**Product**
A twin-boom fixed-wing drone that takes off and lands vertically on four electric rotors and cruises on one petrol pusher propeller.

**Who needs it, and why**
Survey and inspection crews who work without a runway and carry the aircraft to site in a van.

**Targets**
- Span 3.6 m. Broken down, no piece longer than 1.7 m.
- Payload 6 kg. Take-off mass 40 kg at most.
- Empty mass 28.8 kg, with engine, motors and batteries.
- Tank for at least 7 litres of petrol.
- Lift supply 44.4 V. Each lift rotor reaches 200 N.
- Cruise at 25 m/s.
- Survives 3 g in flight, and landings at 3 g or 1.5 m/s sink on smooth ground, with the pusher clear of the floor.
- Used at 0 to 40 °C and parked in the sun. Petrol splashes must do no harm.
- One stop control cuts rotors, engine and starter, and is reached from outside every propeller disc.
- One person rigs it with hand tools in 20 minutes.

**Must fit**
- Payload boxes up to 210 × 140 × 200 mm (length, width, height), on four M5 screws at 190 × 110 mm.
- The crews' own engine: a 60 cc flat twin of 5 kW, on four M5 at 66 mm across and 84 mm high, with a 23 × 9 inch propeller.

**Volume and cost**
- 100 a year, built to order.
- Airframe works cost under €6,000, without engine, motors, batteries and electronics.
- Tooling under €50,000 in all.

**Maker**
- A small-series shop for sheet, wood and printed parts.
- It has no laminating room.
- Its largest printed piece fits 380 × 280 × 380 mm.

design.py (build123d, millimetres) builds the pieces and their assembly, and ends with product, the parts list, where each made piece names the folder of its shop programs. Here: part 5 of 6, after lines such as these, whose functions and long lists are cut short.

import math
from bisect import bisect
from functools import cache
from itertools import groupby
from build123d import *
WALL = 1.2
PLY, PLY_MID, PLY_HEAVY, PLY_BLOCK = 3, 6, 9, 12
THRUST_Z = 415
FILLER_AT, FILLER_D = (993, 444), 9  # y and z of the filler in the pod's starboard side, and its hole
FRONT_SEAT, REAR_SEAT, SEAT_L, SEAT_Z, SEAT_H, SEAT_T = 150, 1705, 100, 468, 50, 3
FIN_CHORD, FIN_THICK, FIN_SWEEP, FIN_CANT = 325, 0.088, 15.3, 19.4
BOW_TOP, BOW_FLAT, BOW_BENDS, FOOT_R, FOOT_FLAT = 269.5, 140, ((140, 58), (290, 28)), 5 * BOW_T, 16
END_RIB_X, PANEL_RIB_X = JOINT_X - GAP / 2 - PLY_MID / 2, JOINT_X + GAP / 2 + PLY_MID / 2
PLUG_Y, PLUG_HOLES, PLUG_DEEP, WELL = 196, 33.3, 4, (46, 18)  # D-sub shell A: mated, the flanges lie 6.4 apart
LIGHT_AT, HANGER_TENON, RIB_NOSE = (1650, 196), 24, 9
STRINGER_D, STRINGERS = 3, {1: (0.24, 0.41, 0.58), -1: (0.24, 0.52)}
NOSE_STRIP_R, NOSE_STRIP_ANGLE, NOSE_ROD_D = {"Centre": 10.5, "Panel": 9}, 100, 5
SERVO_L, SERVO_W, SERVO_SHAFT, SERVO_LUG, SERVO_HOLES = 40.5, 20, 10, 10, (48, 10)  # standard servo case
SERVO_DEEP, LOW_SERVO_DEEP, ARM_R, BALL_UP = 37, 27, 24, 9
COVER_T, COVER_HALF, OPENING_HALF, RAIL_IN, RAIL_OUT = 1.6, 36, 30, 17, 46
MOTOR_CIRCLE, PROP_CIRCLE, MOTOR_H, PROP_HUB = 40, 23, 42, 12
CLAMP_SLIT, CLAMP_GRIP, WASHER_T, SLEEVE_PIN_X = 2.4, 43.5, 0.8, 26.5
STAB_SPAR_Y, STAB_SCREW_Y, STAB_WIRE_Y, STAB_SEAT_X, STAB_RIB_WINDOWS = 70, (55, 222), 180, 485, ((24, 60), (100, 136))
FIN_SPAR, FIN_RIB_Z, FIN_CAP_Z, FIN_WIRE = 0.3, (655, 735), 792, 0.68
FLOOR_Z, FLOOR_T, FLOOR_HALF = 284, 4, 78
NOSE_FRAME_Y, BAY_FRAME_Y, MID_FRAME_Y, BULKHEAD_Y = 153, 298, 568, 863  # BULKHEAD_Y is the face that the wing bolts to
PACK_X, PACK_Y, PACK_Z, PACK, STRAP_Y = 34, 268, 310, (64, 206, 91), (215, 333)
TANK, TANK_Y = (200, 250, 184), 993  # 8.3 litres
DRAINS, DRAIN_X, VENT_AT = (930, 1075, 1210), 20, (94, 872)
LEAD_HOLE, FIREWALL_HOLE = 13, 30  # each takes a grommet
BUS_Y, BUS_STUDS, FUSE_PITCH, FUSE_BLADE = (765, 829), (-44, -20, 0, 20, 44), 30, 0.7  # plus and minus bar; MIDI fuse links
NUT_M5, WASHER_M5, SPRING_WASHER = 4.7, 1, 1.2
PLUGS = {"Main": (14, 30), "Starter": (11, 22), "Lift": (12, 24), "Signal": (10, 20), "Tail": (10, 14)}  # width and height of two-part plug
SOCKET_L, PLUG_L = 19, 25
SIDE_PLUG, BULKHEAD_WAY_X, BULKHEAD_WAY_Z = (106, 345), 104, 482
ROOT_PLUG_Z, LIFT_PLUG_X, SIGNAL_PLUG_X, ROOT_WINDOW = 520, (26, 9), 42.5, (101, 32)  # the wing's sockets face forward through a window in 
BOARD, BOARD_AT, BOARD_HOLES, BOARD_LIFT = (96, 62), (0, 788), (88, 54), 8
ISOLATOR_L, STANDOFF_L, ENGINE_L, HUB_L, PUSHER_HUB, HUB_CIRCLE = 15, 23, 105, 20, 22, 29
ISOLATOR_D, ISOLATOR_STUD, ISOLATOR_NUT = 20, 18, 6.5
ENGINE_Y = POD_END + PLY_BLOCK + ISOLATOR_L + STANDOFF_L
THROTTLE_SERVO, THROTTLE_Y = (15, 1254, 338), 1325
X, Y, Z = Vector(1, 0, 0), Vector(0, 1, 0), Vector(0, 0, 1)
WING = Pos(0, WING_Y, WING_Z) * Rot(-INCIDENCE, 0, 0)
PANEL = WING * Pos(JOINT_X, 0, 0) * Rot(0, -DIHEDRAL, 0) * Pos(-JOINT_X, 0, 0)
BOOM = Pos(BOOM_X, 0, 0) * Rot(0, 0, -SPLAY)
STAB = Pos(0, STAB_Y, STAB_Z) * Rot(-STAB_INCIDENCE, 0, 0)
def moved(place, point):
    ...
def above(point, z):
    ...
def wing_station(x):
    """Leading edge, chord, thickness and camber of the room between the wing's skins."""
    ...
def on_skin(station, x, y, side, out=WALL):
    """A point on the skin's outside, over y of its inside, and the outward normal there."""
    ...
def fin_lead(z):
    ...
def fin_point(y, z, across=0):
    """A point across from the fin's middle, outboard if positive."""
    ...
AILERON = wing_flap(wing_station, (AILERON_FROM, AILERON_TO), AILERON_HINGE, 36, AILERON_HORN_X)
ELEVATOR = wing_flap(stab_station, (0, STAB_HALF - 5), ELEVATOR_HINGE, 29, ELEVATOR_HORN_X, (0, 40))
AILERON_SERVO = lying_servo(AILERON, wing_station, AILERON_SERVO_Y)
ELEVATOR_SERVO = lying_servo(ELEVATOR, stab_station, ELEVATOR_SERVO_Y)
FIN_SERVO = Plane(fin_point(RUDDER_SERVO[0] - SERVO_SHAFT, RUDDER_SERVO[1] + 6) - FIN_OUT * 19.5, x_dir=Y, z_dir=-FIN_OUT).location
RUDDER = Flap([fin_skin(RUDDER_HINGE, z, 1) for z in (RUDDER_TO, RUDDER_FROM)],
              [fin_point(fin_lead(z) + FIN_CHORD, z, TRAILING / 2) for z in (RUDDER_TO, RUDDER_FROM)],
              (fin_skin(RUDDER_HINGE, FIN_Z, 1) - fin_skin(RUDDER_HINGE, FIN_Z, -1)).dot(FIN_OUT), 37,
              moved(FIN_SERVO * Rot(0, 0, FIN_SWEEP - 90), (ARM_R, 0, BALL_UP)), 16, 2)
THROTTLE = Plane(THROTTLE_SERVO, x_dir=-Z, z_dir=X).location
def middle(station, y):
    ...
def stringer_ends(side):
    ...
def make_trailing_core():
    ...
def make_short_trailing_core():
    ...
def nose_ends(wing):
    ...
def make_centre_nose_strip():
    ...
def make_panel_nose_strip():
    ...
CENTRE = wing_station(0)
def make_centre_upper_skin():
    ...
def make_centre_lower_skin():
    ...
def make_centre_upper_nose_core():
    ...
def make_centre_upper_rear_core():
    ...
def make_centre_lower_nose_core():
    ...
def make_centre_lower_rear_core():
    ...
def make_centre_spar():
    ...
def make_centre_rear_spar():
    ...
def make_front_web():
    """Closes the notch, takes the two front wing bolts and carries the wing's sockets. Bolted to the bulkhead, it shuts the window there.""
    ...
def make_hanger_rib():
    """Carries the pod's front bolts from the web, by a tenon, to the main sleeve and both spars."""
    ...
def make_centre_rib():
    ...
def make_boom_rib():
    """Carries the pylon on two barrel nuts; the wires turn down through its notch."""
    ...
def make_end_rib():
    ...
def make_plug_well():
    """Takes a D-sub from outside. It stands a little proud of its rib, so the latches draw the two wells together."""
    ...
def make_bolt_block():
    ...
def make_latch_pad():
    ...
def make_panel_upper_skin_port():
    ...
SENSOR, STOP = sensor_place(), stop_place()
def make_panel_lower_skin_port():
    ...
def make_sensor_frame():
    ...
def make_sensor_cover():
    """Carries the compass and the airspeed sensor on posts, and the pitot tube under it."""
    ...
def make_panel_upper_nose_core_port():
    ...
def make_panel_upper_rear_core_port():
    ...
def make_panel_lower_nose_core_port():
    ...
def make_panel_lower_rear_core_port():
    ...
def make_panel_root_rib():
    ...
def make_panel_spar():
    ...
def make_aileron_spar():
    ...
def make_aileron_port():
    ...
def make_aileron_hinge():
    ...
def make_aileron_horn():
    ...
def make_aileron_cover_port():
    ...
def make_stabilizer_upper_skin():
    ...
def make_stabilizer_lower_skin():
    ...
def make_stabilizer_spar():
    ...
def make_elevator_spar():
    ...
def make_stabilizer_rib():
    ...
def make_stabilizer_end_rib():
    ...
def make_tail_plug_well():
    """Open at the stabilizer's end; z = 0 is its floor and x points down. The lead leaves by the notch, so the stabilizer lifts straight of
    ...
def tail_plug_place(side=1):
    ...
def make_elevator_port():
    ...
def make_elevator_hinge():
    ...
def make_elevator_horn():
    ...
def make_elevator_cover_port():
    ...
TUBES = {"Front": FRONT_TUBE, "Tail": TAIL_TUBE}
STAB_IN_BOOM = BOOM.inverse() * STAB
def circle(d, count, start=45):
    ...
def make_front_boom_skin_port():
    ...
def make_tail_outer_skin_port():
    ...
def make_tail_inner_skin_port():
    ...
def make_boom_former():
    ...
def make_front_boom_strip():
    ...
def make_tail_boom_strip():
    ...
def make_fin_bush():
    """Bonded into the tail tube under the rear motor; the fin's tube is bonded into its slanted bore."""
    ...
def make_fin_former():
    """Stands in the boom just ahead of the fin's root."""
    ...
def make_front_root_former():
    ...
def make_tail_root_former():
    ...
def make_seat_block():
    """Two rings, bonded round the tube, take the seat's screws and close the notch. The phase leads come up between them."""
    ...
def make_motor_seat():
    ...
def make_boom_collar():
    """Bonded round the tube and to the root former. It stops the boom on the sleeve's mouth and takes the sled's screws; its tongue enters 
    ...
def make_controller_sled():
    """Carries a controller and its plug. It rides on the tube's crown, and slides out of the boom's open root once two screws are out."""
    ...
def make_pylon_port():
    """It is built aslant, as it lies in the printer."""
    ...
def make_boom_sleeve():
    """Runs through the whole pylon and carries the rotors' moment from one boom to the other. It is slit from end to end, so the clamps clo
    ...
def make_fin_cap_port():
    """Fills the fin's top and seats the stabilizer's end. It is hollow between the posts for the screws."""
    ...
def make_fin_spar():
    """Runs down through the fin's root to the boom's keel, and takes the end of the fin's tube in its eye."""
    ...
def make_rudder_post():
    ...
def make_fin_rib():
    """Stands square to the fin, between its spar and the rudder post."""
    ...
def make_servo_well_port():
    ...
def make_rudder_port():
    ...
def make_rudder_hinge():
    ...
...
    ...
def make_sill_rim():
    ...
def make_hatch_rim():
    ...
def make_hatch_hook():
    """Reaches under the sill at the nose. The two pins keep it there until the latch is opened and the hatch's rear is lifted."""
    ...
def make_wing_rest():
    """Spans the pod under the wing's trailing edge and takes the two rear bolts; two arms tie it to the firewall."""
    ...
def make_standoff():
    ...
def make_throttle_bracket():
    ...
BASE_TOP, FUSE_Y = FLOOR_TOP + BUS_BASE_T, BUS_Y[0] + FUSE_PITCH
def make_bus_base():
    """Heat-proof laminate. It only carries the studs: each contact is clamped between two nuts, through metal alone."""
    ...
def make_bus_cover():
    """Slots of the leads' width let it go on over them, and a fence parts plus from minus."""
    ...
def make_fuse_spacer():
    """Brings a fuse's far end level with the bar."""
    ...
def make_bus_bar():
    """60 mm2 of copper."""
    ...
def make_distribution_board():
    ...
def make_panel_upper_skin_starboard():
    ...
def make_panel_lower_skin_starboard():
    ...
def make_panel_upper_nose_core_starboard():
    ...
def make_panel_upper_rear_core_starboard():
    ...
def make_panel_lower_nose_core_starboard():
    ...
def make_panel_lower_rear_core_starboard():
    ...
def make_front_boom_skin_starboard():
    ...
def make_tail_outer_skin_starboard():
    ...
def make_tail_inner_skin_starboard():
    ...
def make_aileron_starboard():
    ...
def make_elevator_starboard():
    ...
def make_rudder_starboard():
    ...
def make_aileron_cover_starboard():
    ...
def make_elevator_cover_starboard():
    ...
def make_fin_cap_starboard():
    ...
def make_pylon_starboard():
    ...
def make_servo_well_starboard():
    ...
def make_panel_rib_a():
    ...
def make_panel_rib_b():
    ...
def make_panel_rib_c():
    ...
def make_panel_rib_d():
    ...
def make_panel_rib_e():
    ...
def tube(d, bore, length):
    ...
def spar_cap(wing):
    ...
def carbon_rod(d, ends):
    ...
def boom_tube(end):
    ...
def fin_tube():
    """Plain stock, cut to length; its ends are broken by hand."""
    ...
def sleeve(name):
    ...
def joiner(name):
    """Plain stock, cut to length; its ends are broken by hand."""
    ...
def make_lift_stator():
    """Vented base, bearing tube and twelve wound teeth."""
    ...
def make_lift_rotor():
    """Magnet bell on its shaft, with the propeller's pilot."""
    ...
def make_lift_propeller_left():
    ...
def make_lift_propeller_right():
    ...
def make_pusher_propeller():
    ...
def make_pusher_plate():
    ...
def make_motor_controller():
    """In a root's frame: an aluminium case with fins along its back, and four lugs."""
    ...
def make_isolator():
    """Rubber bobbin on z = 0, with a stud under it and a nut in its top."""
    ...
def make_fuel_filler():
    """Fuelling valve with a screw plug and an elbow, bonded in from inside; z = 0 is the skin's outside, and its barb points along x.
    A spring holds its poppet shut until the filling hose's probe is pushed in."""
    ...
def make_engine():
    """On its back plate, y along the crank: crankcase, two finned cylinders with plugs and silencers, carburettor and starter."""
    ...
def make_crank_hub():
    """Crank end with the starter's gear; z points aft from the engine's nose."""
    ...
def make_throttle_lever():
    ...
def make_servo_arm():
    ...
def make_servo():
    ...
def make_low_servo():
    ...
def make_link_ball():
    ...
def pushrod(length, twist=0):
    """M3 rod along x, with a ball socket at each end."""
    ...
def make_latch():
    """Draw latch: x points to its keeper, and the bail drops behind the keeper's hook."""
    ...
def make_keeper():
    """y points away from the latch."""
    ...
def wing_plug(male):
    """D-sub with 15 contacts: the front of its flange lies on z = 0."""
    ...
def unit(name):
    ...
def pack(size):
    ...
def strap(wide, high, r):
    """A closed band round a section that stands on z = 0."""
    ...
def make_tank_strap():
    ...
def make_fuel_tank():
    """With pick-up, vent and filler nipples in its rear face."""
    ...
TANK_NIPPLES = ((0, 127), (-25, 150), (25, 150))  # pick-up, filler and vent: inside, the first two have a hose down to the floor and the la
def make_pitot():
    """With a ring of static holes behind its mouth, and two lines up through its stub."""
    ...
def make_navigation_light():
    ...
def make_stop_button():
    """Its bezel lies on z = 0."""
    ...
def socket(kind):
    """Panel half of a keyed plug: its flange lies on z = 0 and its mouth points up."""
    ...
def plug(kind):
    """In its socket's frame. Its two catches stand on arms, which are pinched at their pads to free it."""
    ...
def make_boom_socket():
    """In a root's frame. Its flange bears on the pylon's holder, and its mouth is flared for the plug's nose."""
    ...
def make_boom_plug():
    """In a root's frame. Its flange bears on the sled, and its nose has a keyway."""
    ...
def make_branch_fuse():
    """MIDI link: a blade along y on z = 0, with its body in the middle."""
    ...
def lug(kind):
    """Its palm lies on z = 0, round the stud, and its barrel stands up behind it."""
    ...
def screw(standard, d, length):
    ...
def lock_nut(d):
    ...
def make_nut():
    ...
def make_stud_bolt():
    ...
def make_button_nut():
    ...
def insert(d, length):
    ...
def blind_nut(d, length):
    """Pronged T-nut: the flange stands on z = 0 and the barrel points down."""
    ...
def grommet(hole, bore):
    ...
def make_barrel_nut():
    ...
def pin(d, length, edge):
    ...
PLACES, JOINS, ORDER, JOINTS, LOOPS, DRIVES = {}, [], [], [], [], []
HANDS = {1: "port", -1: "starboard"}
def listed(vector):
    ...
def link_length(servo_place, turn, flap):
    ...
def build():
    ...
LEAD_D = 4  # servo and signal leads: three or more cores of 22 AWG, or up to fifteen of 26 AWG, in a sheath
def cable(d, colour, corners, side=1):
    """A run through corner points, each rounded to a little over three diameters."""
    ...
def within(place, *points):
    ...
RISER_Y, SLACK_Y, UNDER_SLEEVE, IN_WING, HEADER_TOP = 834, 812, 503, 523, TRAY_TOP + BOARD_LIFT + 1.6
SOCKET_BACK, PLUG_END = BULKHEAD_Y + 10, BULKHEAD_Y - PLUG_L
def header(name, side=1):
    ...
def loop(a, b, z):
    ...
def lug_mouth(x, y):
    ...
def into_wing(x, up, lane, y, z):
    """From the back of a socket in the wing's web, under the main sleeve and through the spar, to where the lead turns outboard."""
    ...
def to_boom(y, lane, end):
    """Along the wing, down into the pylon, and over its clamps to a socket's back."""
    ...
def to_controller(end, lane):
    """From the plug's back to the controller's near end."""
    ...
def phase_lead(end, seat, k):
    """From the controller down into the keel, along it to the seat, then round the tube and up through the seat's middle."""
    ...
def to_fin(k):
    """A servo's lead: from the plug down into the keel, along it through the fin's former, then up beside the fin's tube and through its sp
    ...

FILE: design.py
def side_cables(side):
    runs = []
    for end, stud, x, ys in zip(TUBES, BUS_STUDS[:2:-1], LIFT_PLUG_X, ((986, 993), (1004, 1010))):
        for colour, k, y, start in zip(("red", "black"), (1, -1), ys, (lug_mouth(stud, FUSE_Y), lug_mouth(stud, BUS_Y[1]))):
            lane, z = x + 3 * k, ROOT_PLUG_Z + 6 * k
            slack = [(lane, RISER_Y, 386), (lane, RISER_Y, 450), (lane, SLACK_Y, 478), (lane, SLACK_Y, z), (lane, PLUG_END, z)]
            runs += [(5.5, colour, [start, above(start, 341 + 6 * k), *slack]),
                     (5.5, colour, into_wing(lane, 6 * k, lane, y, IN_WING) + to_boom(y, k < 0, end)),
                     (5.5, colour, to_controller(end, k < 0))]
    runs += [(4.5, "yellow", phase_lead(end, seat, k)) for end, seat in zip(TUBES, (FRONT_SEAT, REAR_SEAT)) for k in range(3)]
    from_root = lambda k, y: into_wing(SIGNAL_PLUG_X + 2 * k, 6 * k, SIGNAL_PLUG_X + 5 * k, y, 514)
    wing_socket = moved(WING, (END_RIB_X + PLY_MID / 2 - PLUG_DEEP - 8, PLUG_Y, middle(CENTRE, PLUG_Y)))
    runs += [(7, "grey", [header("wing"), above(header("wing"), 440), (SIGNAL_PLUG_X, SLACK_Y - 6, 480), (SIGNAL_PLUG_X, SLACK_Y - 6, ROOT_PLUG_Z), (SIGNAL_PLUG_X, PLUG_END, ROOT_PLUG_Z)]),
             (LEAD_D, "orange", from_root(1, 980.5) + to_boom(980.5, 2, "Front")),
             (LEAD_D, "grey", from_root(0, 998.5) + [(200, 998.5, 529), (560, 998.5, 529), wing_socket - X * 20, wing_socket]),
             (5, "orange", from_root(-1, 1016) + to_boom(1016, 2, "Tail")),
             *((LEAD_D, "orange", to_controller(end, 2)) for end in TUBES)]
    up_fin = lambda z, share=FIN_WIRE: fin_point(fin_lead(z) + share * FIN_CHORD, z)
    lead = lambda servo_place, end, deep, out=34: within(servo_place, *((SERVO_SHAFT + end * (SERVO_L / 2 + d), 0, 4 - deep) for d in (0, out)))
    rudder, elevator, aileron = lead(FIN_SERVO, 1, LOW_SERVO_DEEP - 2, 42), lead(ELEVATOR_SERVO, 1, SERVO_DEEP), lead(AILERON_SERVO, -1, SERVO_DEEP)
    outlet, back = within(STAB_IN_BOOM * tail_plug_place(), (PLUGS["Tail"][0] / 2, 0, PLUG_L - 3))[0], moved(tail_plug_place(), -Z * 10)
    spare = [up_fin(782), fin_point(outlet.Y + 32, 782), fin_point(outlet.Y + 32, 745), fin_point(outlet.Y, 745), fin_point(outlet.Y, 792, -6), outlet]  # the loop lets the stabilizer lift clear of the fin
    runs += [(LEAD_D, "orange", within(BOOM, *to_fin(-1), up_fin(530, 0.665), rudder[1], rudder[0])),
             (LEAD_D, "orange", within(BOOM, *to_fin(1), up_fin(530, 0.72), up_fin(620, 0.7), up_fin(FIN_RIB_Z[0] - 10), *spare)),
             (LEAD_D, "orange", within(STAB, back, back - X * 25, (back.X - 70, STAB_WIRE_Y, 0), (elevator[1].X, STAB_WIRE_Y, 0), elevator[0]))]
    pin = lambda y: (PANEL_RIB_X - PLY_MID / 2 + PLUG_DEEP + 8, PLUG_Y + y, middle(CENTRE, PLUG_Y))
    span = lambda x, y: (x, y, middle(wing_station(x), y))
    light = on_skin(wing_station(LIGHT_AT[0]), *LIGHT_AT, -1, WALL - 7.85)[0]
    runs += [(LEAD_D, "orange", within(PANEL, pin(4), span(700, 196), span(990, 194), (aileron[1].X, 194, span(1070, 194)[2] - 4), aileron[0])),
             (2, "black", within(PANEL, pin(-8), span(700, 178), span(1420, 178), light + Z * 9, light))]
    if side > 0:
        runs += [(LEAD_D, "black", within(PANEL, pin(-11.5), span(700, 169), span(1560, 169)) + within(PANEL * STOP, (-30, 0, -22), (-7, 0, -22))),
                 (2.5, "grey", within(PANEL, pin(-3), span(700, 186), span(1200, 186)) + within(PANEL * SENSOR, *((-28, y, 14) for y in (-40, -12)))),
                 (2, "grey", within(PANEL * SENSOR, *loop(top_of("Airspeed sensor", 0, 8), top_of("Compass", 0, 8), 28))),
                 *((3, "clear", within(PANEL * SENSOR, face_of("Airspeed sensor", X, y), (0, y, 14), (0, y, -COVER_T))) for y in (-4, 4))]
    return [cable(*run, side) for run in runs]


def face_of(name, way, along=0, high=0.5):
    """A point on a boxed unit's side or end."""
    x, y, z, (wide, long, tall) = UNITS[name]
    return Vector(x + way.X * wide / 2 + abs(way.Y) * along, y + way.Y * long / 2 + abs(way.X) * along, z + tall * high)


def top_of(name, x=0, y=0):
    return face_of(name, Z, 0, 1) + Vector(x, y, 0)


def power_cables():
    """Each pair keeps together along a wall of the payload bay."""
    (x, z), front = SIDE_PLUG, MID_FRAME_Y - PLY_MID / 2
    pack_top = lambda u, y: Vector(u, y, PACK_Z + PACK[2])
    to_plug = lambda start, high, low: [start, above(start, high), (100, start.Y, high), (100, start.Y, low), (x, 480, low), (x, front - PLUG_L, low)]
    back = lambda side, up: [(side * x, front + 10, z + up), (side * x, 605, z + up)]
    nose = lambda y: Vector(-STARTER_PACK[1] / 2 + 8, STARTER_PACK_Y + y, PACK_Z + STARTER_PACK[2])
    along = lambda up: [(-92, 310, z + 10 + up), (-x, 480, z + up), (-x, front - PLUG_L, z + up)]
    hole, firewall = -BULKHEAD_WAY_X, FIREWALL_WAYS["starter"]
    to_starter = lambda k: [(-76 + 4 * k, 800, 350), (-76 + 4 * k, RISER_Y, 385), (hole + 2.7 * k, RISER_Y, 440), (hole + 2.7 * k, RISER_Y, BULKHEAD_WAY_Z), (hole + 2.7 * k, 1135, BULKHEAD_WAY_Z),
                            (firewall[0] + 2.7 * k, 1185, firewall[1]), (firewall[0] + 2.7 * k, 1250, firewall[1]), (firewall[0] + 2.7 * k, 1280, 505 - 3 * k),
                            (4 * k, ENGINE_Y + 36 - 5 * k, 505 - 3 * k), (4 * k, ENGINE_Y + 36 - 5 * k, THRUST_Z + 64.6)]
    inlet = top_of("Power sensor", 0, -20)
    return [(8.5, "red", to_plug(pack_top(42, 360), 432, z + 7)), (8.5, "black", to_plug(pack_top(-50, 314), 436, z - 7)), (8.5, "black", loop(pack_top(-42, 360), pack_top(18, 360), 432)),
            (8.5, "red", [*back(1, 7), above(inlet, z + 11), inlet]),
            (8.5, "red", loop(top_of("Power sensor", 0, 22), top_of("Main fuse", 0, -24), 360)), (8.5, "red", loop(top_of("Main fuse", 0, 24), top_of("Contactor", -6, -22), 362)),
            (8.5, "red", loop(top_of("Contactor", -6, 20), lug_mouth(0, BUS_Y[0]), 362)),
            (8.5, "black", [*back(1, -7), (94, 660, z - 7), (94, 745, z - 7), (0, 800, 372), above(minus := lug_mouth(0, BUS_Y[1]), 372), minus]),
            (5, "red", [nose(8), above(nose(8), 356), (-72, 154, 356), above(fuse := top_of("Starter fuse", 0, -16), 356), fuse]),
            (5, "red", [out := top_of("Starter fuse", 0, 16), above(out, z + 14), *along(4)]), (5, "black", [nose(-8), above(nose(-8), 364), (-76, 165, 364), (-92, 230, z + 6), *along(-4)]),
            (5, "red", [*back(-1, 4), above(top_of("Starter switch", 0, -18), z + 4), top_of("Starter switch", 0, -18)]),
            (5, "red", [out := top_of("Starter switch", 0, 18), above(out, 350), *to_starter(1)]), (5, "black", [*back(-1, -4), (-84, 720, 345), *to_starter(-1)])]


def pod_cables():
    def through_tray(low, side, spot, high, top, under=362):
        way = Vector(side * (TRAY_WAY[0] + spot[0]), TRAY_WAY[1] + spot[1], under)
        return [low, above(low, under), way, above(way, high), above(top, high), top]

    nipple = lambda k: Vector(TANK_NIPPLES[k][0], TANK_Y + TANK[1] / 2 + 12, FLOOR_TOP + TANK_NIPPLES[k][1])
    inside = lambda k: nipple(k) - Y * 14
    to_tank_bay = lambda name, k, z: [header(name), above(header(name), z), (BULKHEAD_WAY_X + 2.5 * k, 805, z), (BULKHEAD_WAY_X + 2.5 * k, 835, BULKHEAD_WAY_Z), (BULKHEAD_WAY_X + 2.5 * k, 1140, BULKHEAD_WAY_Z)]
    ignition = lambda way, along, high=0.5: moved(FIREWALL_BACK, face_of("Ignition", way, along, high))
    rear = lambda x, y: moved(FIREWALL_BACK, top_of("Ignition", x, y))
    plug_cap = lambda k: [(k * 150, THROTTLE_Y + k * 4, THRUST_Z), (k * 126, THROTTLE_Y + k * 4, THRUST_Z)]
    (tx, tz), (ix, iz) = FIREWALL_WAYS["throttle"], FIREWALL_WAYS["ignition"]
    throttle = within(THROTTLE, *((SERVO_SHAFT + SERVO_L / 2 + d, 0, 4 - SERVO_DEEP) for d in (0, 24)))
    barb = within(side_place(FILLER_AT, -1), (9, 0, -9.5), (27, 0, -9.5))
    minus, spare = lug_mouth(BUS_STUDS[-1], BUS_Y[1]) + Y * 4, Vector(-SIDE_PLUG[0] + 3, MID_FRAME_Y + 7, SIDE_PLUG[1] - 8)
    runs = [(2.5, "red", through_tray(top_of("Power sensor", 6, 8), 1, (4, 14), 424, top_of("Regulator fuse", 0, -9), 366)),
            (2.5, "red", loop(top_of("Regulator fuse", 0, 9), top_of("Regulator", 0, -12), 428)),
            (2.5, "black", [minus, above(minus, 336), (84, 842, 380), (84, 842, 428), above(top_of("Regulator", 10, 10), 428), top_of("Regulator", 10, 10)]),
            (2.5, "red", through_tray(top_of("Starter switch", 10, -20), -1, (4, 14), 424, top_of("Reserve fuse", 0, -9))),
            (2.5, "red", loop(top_of("Reserve fuse", 0, 9), top_of("Reserve sensor", 0, -9), 422)),
            (2.5, "red", loop(top_of("Reserve sensor", 0, 9), top_of("Reserve regulator", 0, -12), 428)),
            (2.5, "grey", loop(top_of("Reserve sensor", -5), top_of("Autopilot", -16, -26), 434)),
            (2.5, "black", [spare, spare + Y * 20, *through_tray(spare, -1, (4, -14), 440, top_of("Reserve regulator", -12, -12))[2:]]),
            (4, "red", loop(top_of("Regulator", -4, 8), header("supply"), 432)), (4, "red", loop(top_of("Reserve regulator", 4, 8), header("reserve"), 432)),
            *((2.5, "red", loop(top_of(name, -14 * k, -14), top_of("Autopilot", 18 * k, 42), 436)) for name, k in (("Regulator", 1), ("Reserve regulator", -1))),
            (2.5, "grey", through_tray(top_of("Power sensor", -6, -6), 1, (-4, -12), 424, top_of("Autopilot", 8, -42), 360)),
            (LEAD_D, "grey", loop(header("autopilot"), top_of("Autopilot", 0, 34), 428)),
            (2.5, "grey", loop(top_of("Radio", -8, -18), top_of("Autopilot", 14, -26), 432)), (2.5, "grey", loop(top_of("Satellite receiver", 14, -16), top_of("Autopilot", -12, -44), 430)),
            (2.5, "grey", loop(top_of("Payload socket", -6), top_of("Autopilot", 16, -36), 420)), (2.5, "red", loop(header("payload"), top_of("Payload socket", -2), 444)),
            (2.5, "grey", [bus := top_of("Autopilot", 10, 26), above(bus, 470), (SIGNAL_PLUG_X + 2, 790, ROOT_PLUG_Z + 6), (SIGNAL_PLUG_X + 2, PLUG_END, ROOT_PLUG_Z + 6)]),
            (LEAD_D, "black", [(SIGNAL_PLUG_X + 3, PLUG_END, ROOT_PLUG_Z - 8), (49.5, 806, 512), (49.5, 785, 500), (48, 752, 454), above(header("stop") - Y * 15, 454), above(header("stop"), 432), header("stop")]),
            (2.5, "orange", through_tray(top_of("Starter switch", 10, 4), -1, (-4, 6), 446, header("starter"), 355)),
            (2.5, "orange", through_tray(top_of("Contactor", -10, 4), -1, (-4, -6), 452, header("contactor"), 372)),
            (LEAD_D, "orange", [*to_tank_bay("throttle", -1, 498), (76, 1170, 466), (tx, 1176, 440), (tx, 1180, 380), (tx, 1204, 350), (tx, 1204, tz), (tx, THROTTLE_SERVO[1], tz), throttle[1], throttle[0]]),
            (LEAD_D, "red", [*to_tank_bay("ignition", 1, 506), (82, 1182, 468), (52, 1194, 440), (52, 1194, iz), (ix, 1194, iz), (ix, (inlet := ignition(X, -12, 0.6)).Y, iz), (ix, inlet.Y, inlet.Z), inlet]),
            (2.5, "grey", [rear(12, -20), rear(12, -20) + Y * 14, (-42, 1300, 330), (-42, 1372, 380), (-42, 1374, THRUST_Z), (-18, 1374, THRUST_Z)]),
            (5, "black", [ignition(Y, 14), above(ignition(Y, 14), 398), (-150, 1272, THRUST_Z), *plug_cap(-1)]),
            (5, "black", [rear(-12, -27), rear(-12, -27) + Y * 22, (112, 1278, 298), (150, 1290, 385), *plug_cap(1)]),
            *((5, "yellow", [inside(k), inside(k) - Y * 40, (nipple(k).X, TANK_Y + 20, FLOOR_TOP + 4.5), (nipple(k).X, TANK_Y - 10, FLOOR_TOP + 4.5)]) for k in (0, 1)),
            (5, "yellow", [inside(2), inside(2) - Y * 40, above(inside(2) - Y * 40, FLOOR_TOP + TANK[2] - 4)]),
            (6, "yellow", [nipple(0), (0, 1266, THRUST_Z), (-10, 1270, 354), (-10, THROTTLE_Y - 28, 354)]),
            (6, "yellow", [nipple(1), nipple(1) + Y * 24, (-72, 1154, 463), (-107, 1105, 467), (barb[1].X, 1048, 467), barb[1], barb[0]]),
            (6, "yellow", [nipple(2), nipple(2) + Y * 24, (66, 1154, 470), (VENT_AT[0] - 2, 1110, BULKHEAD_WAY_Z), (*VENT_AT, BULKHEAD_WAY_Z), (*VENT_AT, BOW_TOP)])]
    return [cable(*run) for run in power_cables() + runs]


def copies(name, piece):
    return [place * piece for place in PLACES[name]]


if __name__ == "__main__":
    build()
    assembly = Compound(children=[
        *copies("Pod skin port", make_pod_skin_port()),  # Pod skin port
        *copies("Pod skin starboard", make_pod_skin_starboard()),  # Pod skin starboard
        *copies("Hatch", make_hatch()),  # Hatch
        *copies("Centre upper skin", make_centre_upper_skin()),  # Centre upper skin
        *copies("Centre lower skin", make_centre_lower_skin()),  # Centre lower skin
        *copies("Panel upper skin port", make_panel_upper_skin_port()),  # Panel upper skin port
        *copies("Panel upper skin starboard", make_panel_upper_skin_starboard()),  # Panel upper skin starboard
        *copies("Panel lower skin port", make_panel_lower_skin_port()),  # Panel lower skin port
        *copies("Panel lower skin starboard", make_panel_lower_skin_starboard()),  # Panel lower skin starboard
        *copies("Stabilizer upper skin", make_stabilizer_upper_skin()),  # Stabilizer upper skin
        *copies("Stabilizer lower skin", make_stabilizer_lower_skin()),  # Stabilizer lower skin
        *copies("Front boom skin port", make_front_boom_skin_port()),  # Front boom skin port
        *copies("Front boom skin starboard", make_front_boom_skin_starboard()),  # Front boom skin starboard
        *copies("Tail outer skin port", make_tail_outer_skin_port()),  # Tail outer skin port
        *copies("Tail outer skin starboard", make_tail_outer_skin_starboard()),  # Tail outer skin starboard
        *copies("Tail inner skin port", make_tail_inner_skin_port()),  # Tail inner skin port
        *copies("Tail inner skin starboard", make_tail_inner_skin_starboard()),  # Tail inner skin starboard
        *copies("Aileron port", make_aileron_port()),  # Aileron port
        *copies("Aileron starboard", make_aileron_starboard()),  # Aileron starboard
        *copies("Aileron hinge", make_aileron_hinge()),  # Aileron hinge
        *copies("Aileron horn", make_aileron_horn()),  # Aileron horn
        *copies("Elevator port", make_elevator_port()),  # Elevator port
        *copies("Elevator starboard", make_elevator_starboard()),  # Elevator starboard
        *copies("Elevator hinge", make_elevator_hinge()),  # Elevator hinge
        *copies("Elevator horn", make_elevator_horn()),  # Elevator horn
        *copies("Rudder port", make_rudder_port()),  # Rudder port
        *copies("Rudder starboard", make_rudder_starboard()),  # Rudder starboard
        *copies("Rudder hinge", make_rudder_hinge()),  # Rudder hinge
        *copies("Rudder horn", make_rudder_horn()),  # Rudder horn
        *copies("Aileron cover port", make_aileron_cover_port()),  # Aileron cover port
        *copies("Aileron cover starboard", make_aileron_cover_starboard()),  # Aileron cover starboard
        *copies("Elevator cover port", make_elevator_cover_port()),  # Elevator cover port
        *copies("Elevator cover starboard", make_elevator_cover_starboard()),  # Elevator cover starboard
        *copies("Fin cap port", make_fin_cap_port()),  # Fin cap port
        *copies("Fin cap starboard", make_fin_cap_starboard()),  # Fin cap starboard
        *copies("Pylon port", make_pylon_port()),  # Pylon port
        *copies("Pylon starboard", make_pylon_starboard()),  # Pylon starboard
        *copies("Servo well port", make_servo_well_port()),  # Servo well port
        *copies("Servo well starboard", make_servo_well_starboard()),  # Servo well starboard
        *copies("Seat block", make_seat_block()),  # Seat block
        *copies("Controller sled", make_controller_sled()),  # Controller sled
        *copies("Wing rest", make_wing_rest()),  # Wing rest
        *copies("Plug well", make_plug_well()),  # Plug well
        *copies("Tail plug well", make_tail_plug_well()),  # Tail plug well
        *copies("Hatch hook", make_hatch_hook()),  # Hatch hook
        *copies("Throttle bracket", make_throttle_bracket()),  # Throttle bracket
        *copies("Bus base", make_bus_base()),  # Bus base
        *copies("Front gear pad", make_front_gear_pad()),  # Front gear pad
        *copies("Rear gear pad", make_rear_gear_pad()),  # Rear gear pad
        *copies("Main bulkhead", make_main_bulkhead()),  # Main bulkhead
        *copies("Mid frame", make_mid_frame()),  # Mid frame
        *copies("Bay frame", make_bay_frame()),  # Bay frame
        *copies("Nose frame", make_nose_frame()),  # Nose frame
        *copies("Bay floor", make_bay_floor()),  # Bay floor
        *copies("Tank floor", make_tank_floor()),  # Tank floor
        *copies("Pack tray", make_pack_tray()),  # Pack tray
        *copies("Front gear frame", make_front_gear_frame()),  # Front gear frame
        *copies("Rear gear frame", make_rear_gear_frame()),  # Rear gear frame
        *copies("Front gear yoke A", make_front_gear_yoke_a()),  # Front gear yoke A
        *copies("Front gear yoke B", make_front_gear_yoke_b()),  # Front gear yoke B
        *copies("Rear gear yoke A", make_rear_gear_yoke_a()),  # Rear gear yoke A
        *copies("Rear gear yoke B", make_rear_gear_yoke_b()),  # Rear gear yoke B
        *copies("Front gear deck", make_front_gear_deck()),  # Front gear deck
        *copies("Rear gear deck", make_rear_gear_deck()),  # Rear gear deck
        *copies("Tray rail", make_tray_rail()),  # Tray rail
        *copies("Sill rim", make_sill_rim()),  # Sill rim
        *copies("Hatch rim", make_hatch_rim()),  # Hatch rim
        *copies("Avionics tray", make_avionics_tray()),  # Avionics tray
        *copies("Latch pad", make_latch_pad()),  # Latch pad
        *copies("Centre spar", make_centre_spar()),  # Centre spar
        *copies("Centre rear spar", make_centre_rear_spar()),  # Centre rear spar
        *copies("Centre rib", make_centre_rib()),  # Centre rib
        *copies("Boom rib", make_boom_rib()),  # Boom rib
        *copies("End rib", make_end_rib()),  # End rib
        *copies("Bolt block", make_bolt_block()),  # Bolt block
        *copies("Panel spar", make_panel_spar()),  # Panel spar
        *copies("Aileron spar", make_aileron_spar()),  # Aileron spar
        *copies("Panel root rib", make_panel_root_rib()),  # Panel root rib
        *copies("Panel rib A", make_panel_rib_a()),  # Panel rib A
        *copies("Panel rib B", make_panel_rib_b()),  # Panel rib B
        *copies("Panel rib C", make_panel_rib_c()),  # Panel rib C
        *copies("Panel rib D", make_panel_rib_d()),  # Panel rib D
        *copies("Panel rib E", make_panel_rib_e()),  # Panel rib E
        *copies("Stabilizer spar", make_stabilizer_spar()),  # Stabilizer spar
        *copies("Elevator spar", make_elevator_spar()),  # Elevator spar
        *copies("Stabilizer rib", make_stabilizer_rib()),  # Stabilizer rib
        *copies("Stabilizer end rib", make_stabilizer_end_rib()),  # Stabilizer end rib
        *copies("Boom former", make_boom_former()),  # Boom former
        *copies("Bay bearer", make_bay_bearer()),  # Bay bearer
        *copies("Tank bearer", make_tank_bearer()),  # Tank bearer
        *copies("Front root former", make_front_root_former()),  # Front root former
        *copies("Tail root former", make_tail_root_former()),  # Tail root former
        *copies("Fin spar", make_fin_spar()),  # Fin spar
        *copies("Rudder post", make_rudder_post()),  # Rudder post
        *copies("Fin rib", make_fin_rib()),  # Fin rib
        *copies("Firewall", make_firewall()),  # Firewall
        *copies("Engine pad", make_engine_pad()),  # Engine pad
        *copies("Front web", make_front_web()),  # Front web
        *copies("Motor seat", make_motor_seat()),  # Motor seat
        *copies("Landing bow", make_landing_bow()),  # Landing bow
        *copies("Propeller plate", make_propeller_plate()),  # Propeller plate
        *copies("Pusher plate", make_pusher_plate()),  # Pusher plate
        *copies("Bus bar", make_bus_bar()),  # Bus bar
        *copies("Fuse spacer", make_fuse_spacer()),  # Fuse spacer
        *copies("Standoff", make_standoff()),  # Standoff
        *copies("Distribution board", make_distribution_board()),  # Distribution board
        *copies("Hanger rib", make_hanger_rib()),  # Hanger rib
        *copies("Sensor frame", make_sensor_frame()),  # Sensor frame
        *copies("Fin former", make_fin_former()),  # Fin former
        *copies("Keel strip", make_keel_strip()),  # Keel strip
        *copies("Centre nose strip", make_centre_nose_strip()),  # Centre nose strip
        *copies("Panel nose strip", make_panel_nose_strip()),  # Panel nose strip
        *copies("Front boom strip", make_front_boom_strip()),  # Front boom strip
        *copies("Tail boom strip", make_tail_boom_strip()),  # Tail boom strip
        *copies("Sensor cover", make_sensor_cover()),  # Sensor cover
        *copies("Boom collar", make_boom_collar()),  # Boom collar
        *copies("Fin bush", make_fin_bush()),  # Fin bush
        *copies("Bus cover", make_bus_cover()),  # Bus cover
        *copies("Boom sleeve", make_boom_sleeve()),  # Boom sleeve
        *copies("Centre upper nose core", make_centre_upper_nose_core()),  # Centre upper nose core
        *copies("Centre upper rear core", make_centre_upper_rear_core()),  # Centre upper rear core
        *copies("Centre lower nose core", make_centre_lower_nose_core()),  # Centre lower nose core
        *copies("Centre lower rear core", make_centre_lower_rear_core()),  # Centre lower rear core
        *copies("Panel upper nose core port", make_panel_upper_nose_core_port()),  # Panel upper nose core port
        *copies("Panel upper nose core starboard", make_panel_upper_nose_core_starboard()),  # Panel upper nose core starboard
        *copies("Panel upper rear core port", make_panel_upper_rear_core_port()),  # Panel upper rear core port
        *copies("Panel upper rear core starboard", make_panel_upper_rear_core_starboard()),  # Panel upper rear core starboard
        *copies("Panel lower nose core port", make_panel_lower_nose_core_port()),  # Panel lower nose core port
        *copies("Panel lower nose core starboard", make_panel_lower_nose_core_starboard()),  # Panel lower nose core starboard
        *copies("Panel lower rear core port", make_panel_lower_rear_core_port()),  # Panel lower rear core port
        *copies("Panel lower rear core starboard", make_panel_lower_rear_core_starboard()),  # Panel lower rear core starboard
        *copies("Trailing core", make_trailing_core()),  # Trailing core
        *copies("Short trailing core", make_short_trailing_core()),  # Short trailing core
        *copies("Main sleeve", sleeve("main")),  # Main sleeve
        *copies("Rear sleeve", sleeve("rear")),  # Rear sleeve
        *copies("Main joiner", joiner("main")),  # Main joiner
        *copies("Rear joiner", joiner("rear")),  # Rear joiner
        *copies("Front boom tube", boom_tube("Front")),  # Front boom tube
        *copies("Tail boom tube", boom_tube("Tail")),  # Tail boom tube

        *copies("Lift stator", make_lift_stator()),  # Lift stator
        *copies("Lift rotor", make_lift_rotor()),  # Lift rotor
        *copies("Lift propeller left", make_lift_propeller_left()),  # Lift propeller left
        *copies("Lift propeller right", make_lift_propeller_right()),  # Lift propeller right
        *copies("Motor controller", make_motor_controller()),  # Motor controller
        *copies("Engine", make_engine()),  # Engine
        *copies("Crank hub", make_crank_hub()),  # Crank hub
        *copies("Throttle lever", make_throttle_lever()),  # Throttle lever
        *copies("Pusher propeller", make_pusher_propeller()),  # Pusher propeller
        *copies("Isolator", make_isolator()),  # Isolator
        *copies("Fuel filler", make_fuel_filler()),  # Fuel filler
        *copies("Centre spar cap", spar_cap("Centre")),  # Centre spar cap
        *copies("Panel spar cap", spar_cap("Panel")),  # Panel spar cap
        *copies("Fin tube", fin_tube()),  # Fin tube
        *copies("Stabilizer stringer", carbon_rod(STRINGER_D, stringer_ends(1)[0])),  # Stabilizer stringer
        *copies("Stabilizer nose rod", carbon_rod(NOSE_ROD_D, nose_ends("Stabilizer"))),  # Stabilizer nose rod
        *copies("Starter strap", strap(STARTER_PACK[0] + 0.1, STARTER_PACK[2] + FLOOR_T, 0.1)),  # Starter strap
        *copies("Starter fuse", unit("Starter fuse")),  # Starter fuse
        *copies("Regulator fuse", unit("Regulator fuse")),  # Regulator fuse
        *copies("Servo", make_servo()),  # Servo
        *copies("Servo arm", make_servo_arm()),  # Servo arm
        *copies("Low servo", make_low_servo()),  # Low servo
        *copies("Low servo arm", make_servo_arm()),  # Low servo arm
        *copies("Aileron pushrod", pushrod(link_length(AILERON_SERVO, 90, AILERON))),  # Aileron pushrod
        *copies("Aileron pushrod ball", make_link_ball()),  # Aileron pushrod ball
        *copies("Elevator pushrod", pushrod(link_length(ELEVATOR_SERVO, 90, ELEVATOR))),  # Elevator pushrod
        *copies("Elevator pushrod ball", make_link_ball()),  # Elevator pushrod ball
        *copies("Rudder pushrod", pushrod(link_length(FIN_SERVO, FIN_SWEEP - 90, RUDDER), 90)),  # Rudder pushrod
        *copies("Rudder pushrod ball", make_link_ball()),  # Rudder pushrod ball
        *copies("Throttle pushrod", pushrod(THROTTLE_Y - THROTTLE_SERVO[1])),  # Throttle pushrod
        *copies("Throttle pushrod ball", make_link_ball()),  # Throttle pushrod ball
        *copies("Latch", make_latch()),  # Latch
        *copies("Latch keeper", make_keeper()),  # Latch keeper
        *copies("Wing socket", wing_plug(False)),  # Wing socket
        *copies("Wing plug", wing_plug(True)),  # Wing plug
        *copies("Fuel tank", make_fuel_tank()),  # Fuel tank
        *copies("Flight pack", pack(PACK)),  # Flight pack
        *copies("Starter pack", pack(STARTER_PACK)),  # Starter pack
        *copies("Tank strap", make_tank_strap()),  # Tank strap
        *copies("Pack strap", strap(PACK[0] + 0.1, PACK[2] + FLOOR_T, 0.1)),  # Pack strap
        *copies("Autopilot", unit("Autopilot")),  # Autopilot
        *copies("Radio", unit("Radio")),  # Radio
        *copies("Satellite receiver", unit("Satellite receiver")),  # Satellite receiver
        *copies("Airspeed sensor", unit("Airspeed sensor")),  # Airspeed sensor
        *copies("Regulator", unit("Regulator")),  # Regulator
        *copies("Starter switch", unit("Starter switch")),  # Starter switch
        *copies("Ignition", unit("Ignition")),  # Ignition
        *copies("Main socket", socket("Main")),  # Main socket
        *copies("Main plug", plug("Main")),  # Main plug
        *copies("Starter socket", socket("Starter")),  # Starter socket
        *copies("Starter plug", plug("Starter")),  # Starter plug
        *copies("Lift socket", socket("Lift")),  # Lift socket
        *copies("Lift plug", plug("Lift")),  # Lift plug
        *copies("Signal socket", socket("Signal")),  # Signal socket
        *copies("Signal plug", plug("Signal")),  # Signal plug
        *copies("Boom socket", make_boom_socket()),  # Boom socket
        *copies("Boom plug", make_boom_plug()),  # Boom plug
        *copies("Tail socket", socket("Tail")),  # Tail socket
        *copies("Tail plug", plug("Tail")),  # Tail plug
        *copies("Main fuse", unit("Main fuse")),  # Main fuse
        *copies("Branch fuse", make_branch_fuse()),  # Branch fuse
        *copies("Branch lug", lug("Branch")),  # Branch lug
        *copies("Main lug", lug("Main")),  # Main lug
        *copies("Contactor", unit("Contactor")),  # Contactor
        *copies("Power sensor", unit("Power sensor")),  # Power sensor
        *copies("Reserve regulator", unit("Reserve regulator")),  # Reserve regulator
        *copies("Reserve fuse", unit("Reserve fuse")),  # Reserve fuse
        *copies("Reserve sensor", unit("Reserve sensor")),  # Reserve sensor
        *copies("Payload socket", unit("Payload socket")),  # Payload socket
        *copies("Compass", unit("Compass")),  # Compass
        *copies("Stop button", make_stop_button()),  # Stop button
        *copies("Button nut", make_button_nut()),  # Button nut
        *copies("Pitot tube", make_pitot()),  # Pitot tube
        *copies("Navigation light port", make_navigation_light()),  # Navigation light port
        *copies("Navigation light starboard", make_navigation_light()),  # Navigation light starboard
        *copies("Board spacer", tube(6, 3.2, BOARD_LIFT)),  # Board spacer
        *copies("Hatch pin", pin(5, 12, 0.5)),  # Hatch pin
        *copies("Magnet", pin(10, 3, 0.2)),  # Magnet
        *copies("Barrel nut", make_barrel_nut()),  # Barrel nut
        *copies("Grommet", grommet(LEAD_HOLE, 11.6)),  # Grommet
        *copies("Hose grommet", grommet(FIREWALL_HOLE, 6.2)),  # Hose grommet
        *copies("Washer M6", tube(12, 6.4, 1.6)),  # Washer M6
        *copies("Washer M5", tube(10, 5.3, WASHER_M5)),  # Washer M5
        *copies("Spring washer M5", tube(11, 5.3, SPRING_WASHER)),  # Spring washer M5
        *copies("Washer M4", tube(9, 4.3, WASHER_T)),  # Washer M4
        *copies("Blind nut M3x3.8", blind_nut(3, 3.8)),  # Blind nut M3x3.8
        *copies("Blind nut M4x5.5", blind_nut(4, 5.5)),  # Blind nut M4x5.5
        *copies("Blind nut M5x8.8", blind_nut(5, 8.8)),  # Blind nut M5x8.8
        *copies("Blind nut M5x3.8", blind_nut(5, 3.8)),  # Blind nut M5x3.8
        *copies("Blind nut M6x5.5", blind_nut(6, 5.5)),  # Blind nut M6x5.5
        *copies("Insert M3x5", insert(3, 5)),  # Insert M3x5
        *copies("Insert M4x6", insert(4, 6)),  # Insert M4x6
        *copies("Insert M6x10", insert(6, 10)),  # Insert M6x10
        *copies("Lock nut M3", lock_nut(3)),  # Lock nut M3
        *copies("Lock nut M4", lock_nut(4)),  # Lock nut M4
        *copies("Nut M5", make_nut()),  # Nut M5
        *copies("Hexagon bolt M5x25", make_stud_bolt()),  # Hexagon bolt M5x25
        *copies("Button screw M3x10", screw("ISO7380", 3, 10)),  # Button screw M3x10
        *copies("Button screw M3x16", screw("ISO7380", 3, 16)),  # Button screw M3x16
        *copies("Button screw M3x20", screw("ISO7380", 3, 20)),  # Button screw M3x20
        *copies("Button screw M3x8", screw("ISO7380", 3, 8)),  # Button screw M3x8
        *copies("Button screw M4x20", screw("ISO7380", 4, 20)),  # Button screw M4x20
        *copies("Button screw M4x8", screw("ISO7380", 4, 8)),  # Button screw M4x8
        *copies("Button screw M5x45", screw("ISO7380", 5, 45)),  # Button screw M5x45
        *copies("Button screw M6x25", screw("ISO7380", 6, 25)),  # Button screw M6x25
        *copies("Cap screw M4x20", screw("ISO4762", 4, 20)),  # Cap screw M4x20
        *copies("Cap screw M4x40", screw("ISO4762", 4, 40)),  # Cap screw M4x40
        *copies("Cap screw M4x50", screw("ISO4762", 4, 50)),  # Cap screw M4x50
        *copies("Cap screw M5x35", screw("ISO4762", 5, 35)),  # Cap screw M5x35
        *copies("Cap screw M6x20", screw("ISO4762", 6, 20)),  # Cap screw M6x20
        *copies("Cap screw M6x50", screw("ISO4762", 6, 50)),  # Cap screw M6x50
        *copies("Countersunk screw M3x12", screw("ISO10642", 3, 12)),  # Countersunk screw M3x12
        *copies("Tapping screw 2.2x16", screw("TAPPING", 2.2, 16)),  # Tapping screw 2.2x16
        *copies("Tapping screw 2.2x19", screw("TAPPING", 2.2, 19)),  # Tapping screw 2.2x19
        *copies("Tapping screw 2.2x6.5", screw("TAPPING", 2.2, 6.5)),  # Tapping screw 2.2x6.5
        *copies("Tapping screw 2.2x9.5", screw("TAPPING", 2.2, 9.5)),  # Tapping screw 2.2x9.5
        *copies("Tapping screw 2.9x13", screw("TAPPING", 2.9, 13)),  # Tapping screw 2.9x13
        *copies("Tapping screw 2.9x19", screw("TAPPING", 2.9, 19)),  # Tapping screw 2.9x19
        *copies("Tapping screw 2.9x9.5", screw("TAPPING", 2.9, 9.5)),  # Tapping screw 2.9x9.5
    ])

    GREY, GREY_CLOTH, GREY_NYLON = "#c3cbce paint", "#c3cbce fabric", "#c3cbce plastic"
    CORE_FOAM = "#e6dfb8 plastic"  # rigid closed-cell PVC core foam, 130 to 150 kg/m3
    LIFT_MOTOR = "brushless outrunner motor 92 x 42, 170 rpm/V, 44 V, 65 A steady and 125 A peak, on two ball bearings, with a fan in its bell"
    ENGINE = "two-stroke twin petrol engine 60 cc, 5 kW, with silencers and starter motor"
    SERVO, LOW_SERVO = "standard servo 6 V 2.0 N m with arm", "low-profile servo 6 V 0.9 N m with arm"
    ROTORS = [f"{end} rotor {hand}" for end in ("front", "rear") for hand in HANDS.values()]

    def tapped(d, mouths, depth):
        return [{"male": False, "d": d, "pitch": {3: 0.5, 4: 0.7, 5: 0.8, 6: 1}[d], "from": list(at), "to": listed(Vector(at) + depth)} for at in mouths]

    def spin(turns):
        """Diagonal rotors turn the same way."""
        return {name: 360 * turns * way for name, way in zip(ROTORS, (-1, 1, 1, -1))}

    def steer(roll, pitch, yaw):
        return {"aileron port": roll, "aileron starboard": -roll, "elevator port": pitch, "elevator starboard": pitch, "rudder port": yaw, "rudder starboard": -yaw}

    product = {
        "name": "Twin-boom quadplane VTOL drone, 3.6 m span",
        "yearly": 100,
        "pieces": {
            "Pod skin port": {"folder": "pod_skin_port", "material": "PET", "finish": GREY},
            "Pod skin starboard": {"folder": "pod_skin_starboard", "material": "PET", "finish": GREY},
            "Hatch": {"folder": "hatch", "material": "ABS", "finish": GREY},
            "Centre upper skin": {"folder": "centre_upper_skin", "material": "ABS", "finish": GREY},
            "Centre lower skin": {"folder": "centre_lower_skin", "material": "ABS", "finish": GREY},
            "Panel upper skin port": {"folder": "panel_upper_skin_port", "material": "ABS", "finish": "white paint"},
            "Panel upper skin starboard": {"folder": "panel_upper_skin_starboard", "material": "ABS", "finish": "white paint"},
            "Panel lower skin port": {"folder": "panel_lower_skin_port", "material": "ABS", "finish": "white paint"},
            "Panel lower skin starboard": {"folder": "panel_lower_skin_starboard", "material": "ABS", "finish": "white paint"},
            "Stabilizer upper skin": {"folder": "stabilizer_upper_skin", "material": "ABS", "finish": GREY},
            "Stabilizer lower skin": {"folder": "stabilizer_lower_skin", "material": "ABS", "finish": GREY},
            "Front boom skin port": {"folder": "front_boom_skin_port", "material": "ABS", "finish": GREY},
            "Front boom skin starboard": {"folder": "front_boom_skin_starboard", "material": "ABS", "finish": GREY},
            "Tail outer skin port": {"folder": "tail_outer_skin_port", "material": "ABS", "finish": GREY},
            "Tail outer skin starboard": {"folder": "tail_outer_skin_starboard", "material": "ABS", "finish": GREY},
            "Tail inner skin port": {"folder": "tail_inner_skin_port", "material": "ABS", "finish": GREY},
            "Tail inner skin starboard": {"folder": "tail_inner_skin_starboard", "material": "ABS", "finish": GREY},
            "Aileron port": {"folder": "aileron_port", "material": "cedar", "finish": GREY},
            "Aileron starboard": {"folder": "aileron_starboard", "material": "cedar", "finish": GREY},
            "Aileron hinge": {"folder": "aileron_hinge", "material": "fabric", "finish": GREY_CLOTH, "flexible": True},
            "Aileron horn": {"folder": "aileron_horn", "material": "PA12", "finish": GREY_NYLON},
            "Elevator port": {"folder": "elevator_port", "material": "cedar", "finish": GREY},
            "Elevator starboard": {"folder": "elevator_starboard", "material": "cedar", "finish": GREY},
            "Elevator hinge": {"folder": "elevator_hinge", "material": "fabric", "finish": GREY_CLOTH, "flexible": True},
            "Elevator horn": {"folder": "elevator_horn", "material": "PA12", "finish": GREY_NYLON},
            "Rudder port": {"folder": "rudder_port", "material": "cedar", "finish": GREY},
            "Rudder starboard": {"folder": "rudder_starboard", "material": "cedar", "finish": GREY},
            "Rudder hinge": {"folder": "rudder_hinge", "material": "fabric", "finish": GREY_CLOTH, "flexible": True},
            "Rudder horn": {"folder": "rudder_horn", "material": "PA12", "finish": GREY_NYLON},
            "Aileron cover port": {"folder": "aileron_cover_port", "material": "PA12", "finish": GREY},
            "Aileron cover starboard": {"folder": "aileron_cover_starboard", "material": "PA12", "finish": GREY},
            "Elevator cover port": {"folder": "elevator_cover_port", "material": "PA12", "finish": GREY},
            "Elevator cover starboard": {"folder": "elevator_cover_starboard", "material": "PA12", "finish": GREY},
            "Fin cap port": {"folder": "fin_cap_port", "material": "PA12", "finish": GREY},
            "Fin cap starboard": {"folder": "fin_cap_starboard", "material": "PA12", "finish": GREY},
            "Pylon port": {"folder": "pylon_port", "material": "PA12", "finish": "black paint"},
            "Pylon starboard": {"folder": "pylon_starboard", "material": "PA12", "finish": "black paint"},
            "Servo well port": {"folder": "servo_well_port", "material": "PA12", "finish": GREY_NYLON},
            "Servo well starboard": {"folder": "servo_well_starboard", "material": "PA12", "finish": GREY_NYLON},
            "Seat block": {"folder": "seat_block", "material": "PA12", "finish": GREY},
            "Controller sled": {"folder": "controller_sled", "material": "PA12", "finish": "black plastic"},
            "Wing rest": {"folder": "wing_rest", "material": "PA12", "finish": "black plastic"},
            "Plug well": {"folder": "plug_well", "material": "PA12", "finish": "black plastic"},
            "Tail plug well": {"folder": "tail_plug_well", "material": "PA12", "finish": "black plastic"},
            "Hatch hook": {"folder": "hatch_hook", "material": "PA12", "finish": "black plastic"},
            "Throttle bracket": {"folder": "throttle_bracket", "material": "PA12", "finish": "black plastic"},
            "Bus base": {"folder": "bus_base", "material": "phenolic laminate", "finish": "#6b4423 plastic"},
            "Front gear pad": {"folder": "front_gear_pad", "material": "PA12", "finish": "black plastic"},
            "Rear gear pad": {"folder": "rear_gear_pad", "material": "PA12", "finish": "black plastic"},
            "Main bulkhead": {"folder": "main_bulkhead", "material": "plywood", "finish": GREY},
            "Mid frame": {"folder": "mid_frame", "material": "plywood", "finish": "plywood"},
            "Bay frame": {"folder": "bay_frame", "material": "plywood", "finish": "plywood"},
            "Nose frame": {"folder": "nose_frame", "material": "plywood", "finish": "plywood"},
            "Bay floor": {"folder": "bay_floor", "material": "plywood", "finish": "plywood"},
            "Tank floor": {"folder": "tank_floor", "material": "plywood", "finish": GREY},
            "Pack tray": {"folder": "pack_tray", "material": "plywood", "finish": "plywood"},
            "Front gear frame": {"folder": "front_gear_frame", "material": "plywood", "finish": "plywood"},
            "Rear gear frame": {"folder": "rear_gear_frame", "material": "plywood", "finish": "plywood"},
            "Front gear yoke A": {"folder": "front_gear_yoke_a", "material": "plywood", "finish": "plywood"},
            "Front gear yoke B": {"folder": "front_gear_yoke_b", "material": "plywood", "finish": "plywood"},
            "Rear gear yoke A": {"folder": "rear_gear_yoke_a", "material": "plywood", "finish": "plywood"},
            "Rear gear yoke B": {"folder": "rear_gear_yoke_b", "material": "plywood", "finish": "plywood"},
            "Front gear deck": {"folder": "front_gear_deck", "material": "plywood", "finish": "plywood"},
            "Rear gear deck": {"folder": "rear_gear_deck", "material": "plywood", "finish": "plywood"},
            "Tray rail": {"folder": "tray_rail", "material": "plywood", "finish": "plywood"},
            "Sill rim": {"folder": "sill_rim", "material": "plywood", "finish": "plywood"},
            "Hatch rim": {"folder": "hatch_rim", "material": "plywood", "finish": "plywood"},
            "Avionics tray": {"folder": "avionics_tray", "material": "plywood", "finish": "plywood"},
            "Latch pad": {"folder": "latch_pad", "material": "plywood", "finish": "plywood"},
            "Centre spar": {"folder": "centre_spar", "material": "plywood", "finish": "plywood"},
            "Centre rear spar": {"folder": "centre_rear_spar", "material": "plywood", "finish": "plywood"},
            "Centre rib": {"folder": "centre_rib", "material": "plywood", "finish": "plywood"},
            "Boom rib": {"folder": "boom_rib", "material": "plywood", "finish": "plywood"},
            "End rib": {"folder": "end_rib", "material": "plywood", "finish": "plywood"},
            "Bolt block": {"folder": "bolt_block", "material": "plywood", "finish": "plywood"},
            "Panel spar": {"folder": "panel_spar", "material": "plywood", "finish": "plywood"},
            "Aileron spar": {"folder": "aileron_spar", "material": "plywood", "finish": "plywood"},
            "Panel root rib": {"folder": "panel_root_rib", "material": "plywood", "finish": "plywood"},
            "Panel rib A": {"folder": "panel_rib_a", "material": "plywood", "finish": "plywood"},
            "Panel rib B": {"folder": "panel_rib_b", "material": "plywood", "finish": "plywood"},
            "Panel rib C": {"folder": "panel_rib_c", "material": "plywood", "finish": "plywood"},
            "Panel rib D": {"folder": "panel_rib_d", "material": "plywood", "finish": "plywood"},
            "Panel rib E": {"folder": "panel_rib_e", "material": "plywood", "finish": "plywood"},
            "Stabilizer spar": {"folder": "stabilizer_spar", "material": "plywood", "finish": "plywood"},
            "Elevator spar": {"folder": "elevator_spar", "material": "plywood", "finish": "plywood"},
            "Stabilizer rib": {"folder": "stabilizer_rib", "material": "plywood", "finish": "plywood"},
            "Stabilizer end rib": {"folder": "stabilizer_end_rib", "material": "plywood", "finish": "plywood"},
            "Boom former": {"folder": "boom_former", "material": "plywood", "finish": "plywood"},
            "Bay bearer": {"folder": "bay_bearer", "material": "plywood", "finish": "plywood"},
            "Tank bearer": {"folder": "tank_bearer", "material": "plywood", "finish": "plywood"},
            "Front root former": {"folder": "front_root_former", "material": "plywood", "finish": "plywood"},
            "Tail root former": {"folder": "tail_root_former", "material": "plywood", "finish": "plywood"},
            "Fin spar": {"folder": "fin_spar", "material": "plywood", "finish": "plywood"},
            "Rudder post": {"folder": "rudder_post", "material": "plywood", "finish": "plywood"},
            "Fin rib": {"folder": "fin_rib", "material": "plywood", "finish": "plywood"},
            "Firewall": {"folder": "firewall", "material": "plywood", "finish": GREY},
            "Engine pad": {"folder": "engine_pad", "material": "plywood", "finish": GREY},
            "Front web": {"folder": "front_web", "material": "plywood", "finish": GREY},
            "Motor seat": {"folder": "motor_seat", "material": "aluminium 5052-H32", "finish": "black paint"},
            "Landing bow": {"folder": "landing_bow", "material": "aluminium 7075-T6", "finish": "black paint"},
            "Propeller plate": {"folder": "propeller_plate", "material": "aluminium 6061-T6", "finish": "anodised aluminium"},
            "Pusher plate": {"folder": "pusher_plate", "material": "aluminium 6061-T6", "finish": "anodised aluminium"},
            "Bus bar": {"folder": "bus_bar", "material": "copper", "finish": "copper"},
            "Fuse spacer": {"folder": "fuse_spacer", "material": "copper", "finish": "copper"},
            "Standoff": {"folder": "standoff", "material": "aluminium 6061-T6", "finish": "aluminium"},
            "Distribution board": {"folder": "distribution_board", "material": "FR4", "finish": "green"},
            "Hanger rib": {"folder": "hanger_rib", "material": "plywood", "finish": "plywood"},
            "Sensor frame": {"folder": "sensor_frame", "material": "plywood", "finish": "plywood"},
            "Fin former": {"folder": "fin_former", "material": "plywood", "finish": "plywood"},
            "Keel strip": {"folder": "keel_strip", "material": "PET", "finish": GREY_NYLON},
            "Centre nose strip": {"folder": "centre_nose_strip", "material": "ABS", "finish": GREY_NYLON},
            "Panel nose strip": {"folder": "panel_nose_strip", "material": "ABS", "finish": GREY_NYLON},
            "Front boom strip": {"folder": "front_boom_strip", "material": "ABS", "finish": GREY_NYLON},
            "Tail boom strip": {"folder": "tail_boom_strip", "material": "ABS", "finish": GREY_NYLON},
            "Sensor cover": {"folder": "sensor_cover", "material": "PA12", "finish": GREY},
            "Boom collar": {"folder": "boom_collar", "material": "PA12", "finish": "black plastic"},
            "Fin bush": {"folder": "fin_bush", "material": "PA12", "finish": GREY_NYLON},
            "Bus cover": {"folder": "bus_cover", "material": "PA12", "finish": "black plastic"},
            "Boom sleeve": {"folder": "boom_sleeve", "material": "aluminium 6061-T6", "finish": "anodised aluminium"},
            "Centre upper nose core": {"folder": "centre_upper_nose_core", "material": "foam", "finish": CORE_FOAM},
            "Centre upper rear core": {"folder": "centre_upper_rear_core", "material": "foam", "finish": CORE_FOAM},
            "Centre lower nose core": {"folder": "centre_lower_nose_core", "material": "foam", "finish": CORE_FOAM},
            "Centre lower rear core": {"folder": "centre_lower_rear_core", "material": "foam", "finish": CORE_FOAM},
            "Panel upper nose core port": {"folder": "panel_upper_nose_core_port", "material": "foam", "finish": CORE_FOAM},
            "Panel upper nose core starboard": {"folder": "panel_upper_nose_core_starboard", "material": "foam", "finish": CORE_FOAM},
            "Panel upper rear core port": {"folder": "panel_upper_rear_core_port", "material": "foam", "finish": CORE_FOAM},
            "Panel upper rear core starboard": {"folder": "panel_upper_rear_core_starboard", "material": "foam", "finish": CORE_FOAM},
            "Panel lower nose core port": {"folder": "panel_lower_nose_core_port", "material": "foam", "finish": CORE_FOAM},
            "Panel lower nose core starboard": {"folder": "panel_lower_nose_core_starboard", "material": "foam", "finish": CORE_FOAM},
            "Panel lower rear core port": {"folder": "panel_lower_rear_core_port", "material": "foam", "finish": CORE_FOAM},
            "Panel lower rear core starboard": {"folder": "panel_lower_rear_core_starboard", "material": "foam", "finish": CORE_FOAM},
            "Trailing core": {"folder": "trailing_core", "material": "foam", "finish": CORE_FOAM},
            "Short trailing core": {"folder": "short_trailing_core", "material": "foam", "finish": CORE_FOAM},
            "Main sleeve": {"bought": "carbon tube 32 x 30.2", "finish": "#1c1d1f plastic", "grams": 170},
            "Rear sleeve": {"bought": "carbon tube 22 x 20.2", "finish": "#1c1d1f plastic", "grams": 115},
            "Main joiner": {"bought": "carbon tube 30 x 27, ground", "finish": "#1c1d1f plastic", "grams": 155},
            "Rear joiner": {"bought": "carbon tube 20 x 17, ground", "finish": "#1c1d1f plastic", "grams": 67},
            "Front boom tube": {"bought": "carbon tube 36 x 33, 880 long", "finish": "#1c1d1f plastic", "grams": 222},
            "Tail boom tube": {"bought": "carbon tube 36 x 33, 756 long", "finish": "#1c1d1f plastic", "grams": 190},
            "Lift stator": {"bought": LIFT_MOTOR, "finish": "copper", "grams": 390, "threads": tapped(4, [(x, y, 0) for x, y in circle(MOTOR_CIRCLE, 4)], Z * 6.5)},
            "Lift rotor": {"bought": LIFT_MOTOR, "finish": "black paint", "grams": 260, "threads": tapped(4, [(x, y, MOTOR_H) for x, y in circle(PROP_CIRCLE, 4)], -Z * 7.5)},
            "Lift propeller left": {"bought": "carbon propeller 29 x 9.5, left hand", "finish": "#1c1d1f plastic", "grams": 95},
            "Lift propeller right": {"bought": "carbon propeller 29 x 9.5, right hand", "finish": "#1c1d1f plastic", "grams": 95},
            "Motor controller": {"bought": "slim brushless motor controller 12S 180 A in a finned aluminium case 130 x 30 x 16", "finish": "aluminium", "grams": 130},
            "Engine": {"bought": ENGINE, "finish": "aluminium", "grams": 2150},
            "Crank hub": {"bought": ENGINE, "finish": "steel", "grams": 330, "threads": tapped(5, [(x, y, HUB_L) for x, y in circle(HUB_CIRCLE, 4)], -Z * 13)},
            "Throttle lever": {"bought": ENGINE, "finish": "brass", "grams": 8, "threads": tapped(3, [(ARM_R, 0, BALL_UP - 3.5)], -Z * 3)},
            "Pusher propeller": {"bought": "beech pusher propeller 23 x 9, left hand", "finish": "beech", "grams": 150},
            "Isolator": {"bought": "bobbin mount 20 x 15 with an M5 x 18 stud and an M5 nut", "finish": "black rubber", "grams": 14, "threads": [{"male": True, "d": 5, "pitch": 0.8, "from": [0, 0, 0], "to": [0, 0, -ISOLATOR_STUD]}, *tapped(5, [(0, 0, ISOLATOR_L)], -Z * ISOLATOR_NUT)]},
            "Fuel filler": {"bought": "self-closing fuelling valve with FKM seals, screw plug and elbow, for a 9 hole", "finish": "aluminium", "grams": 9},
            "Centre spar cap": {"bought": "pultruded carbon bar 5 x 5, 1235 long", "finish": "#1c1d1f plastic", "grams": 48},
            "Panel spar cap": {"bought": "pultruded carbon bar 5 x 5, 1050 long", "finish": "#1c1d1f plastic", "grams": 41},
            "Fin tube": {"bought": "carbon tube 28 x 25, 565 long", "finish": "#1c1d1f plastic", "grams": 109},
            "Stabilizer stringer": {"bought": "pultruded carbon rod 3, 939 long", "finish": "#1c1d1f plastic", "grams": 10},
            "Stabilizer nose rod": {"bought": "pultruded carbon rod 5, 939 long", "finish": "#1c1d1f plastic", "grams": 29},
            "Starter strap": {"bought": "hook and loop strap 20 x 200", "finish": "black fabric", "material": "fabric", "grams": 4, "flexible": True},
            "Starter fuse": {"bought": "bolt-down fuse 100 A 32 V in its covered holder", "finish": "black plastic", "grams": 30},
            "Regulator fuse": {"bought": "blade fuse 7.5 A 58 V in its covered holder", "finish": "black plastic", "grams": 8},
            "Servo": {"bought": SERVO, "finish": "black plastic", "grams": 48},
            "Servo arm": {"bought": SERVO, "finish": "aluminium", "grams": 4, "threads": tapped(3, [(ARM_R, 0, BALL_UP - 3.5)], -Z * 3)},
            "Low servo": {"bought": LOW_SERVO, "finish": "black plastic", "grams": 41},
            "Low servo arm": {"bought": LOW_SERVO, "finish": "aluminium", "grams": 4, "threads": tapped(3, [(ARM_R, 0, BALL_UP - 3.5)], -Z * 3)},
            "Aileron pushrod": {"bought": "M3 pushrod with two ball links, for the aileron", "finish": "steel", "grams": 7},
            "Aileron pushrod ball": {"bought": "M3 pushrod with two ball links, for the aileron", "finish": "steel", "grams": 1},
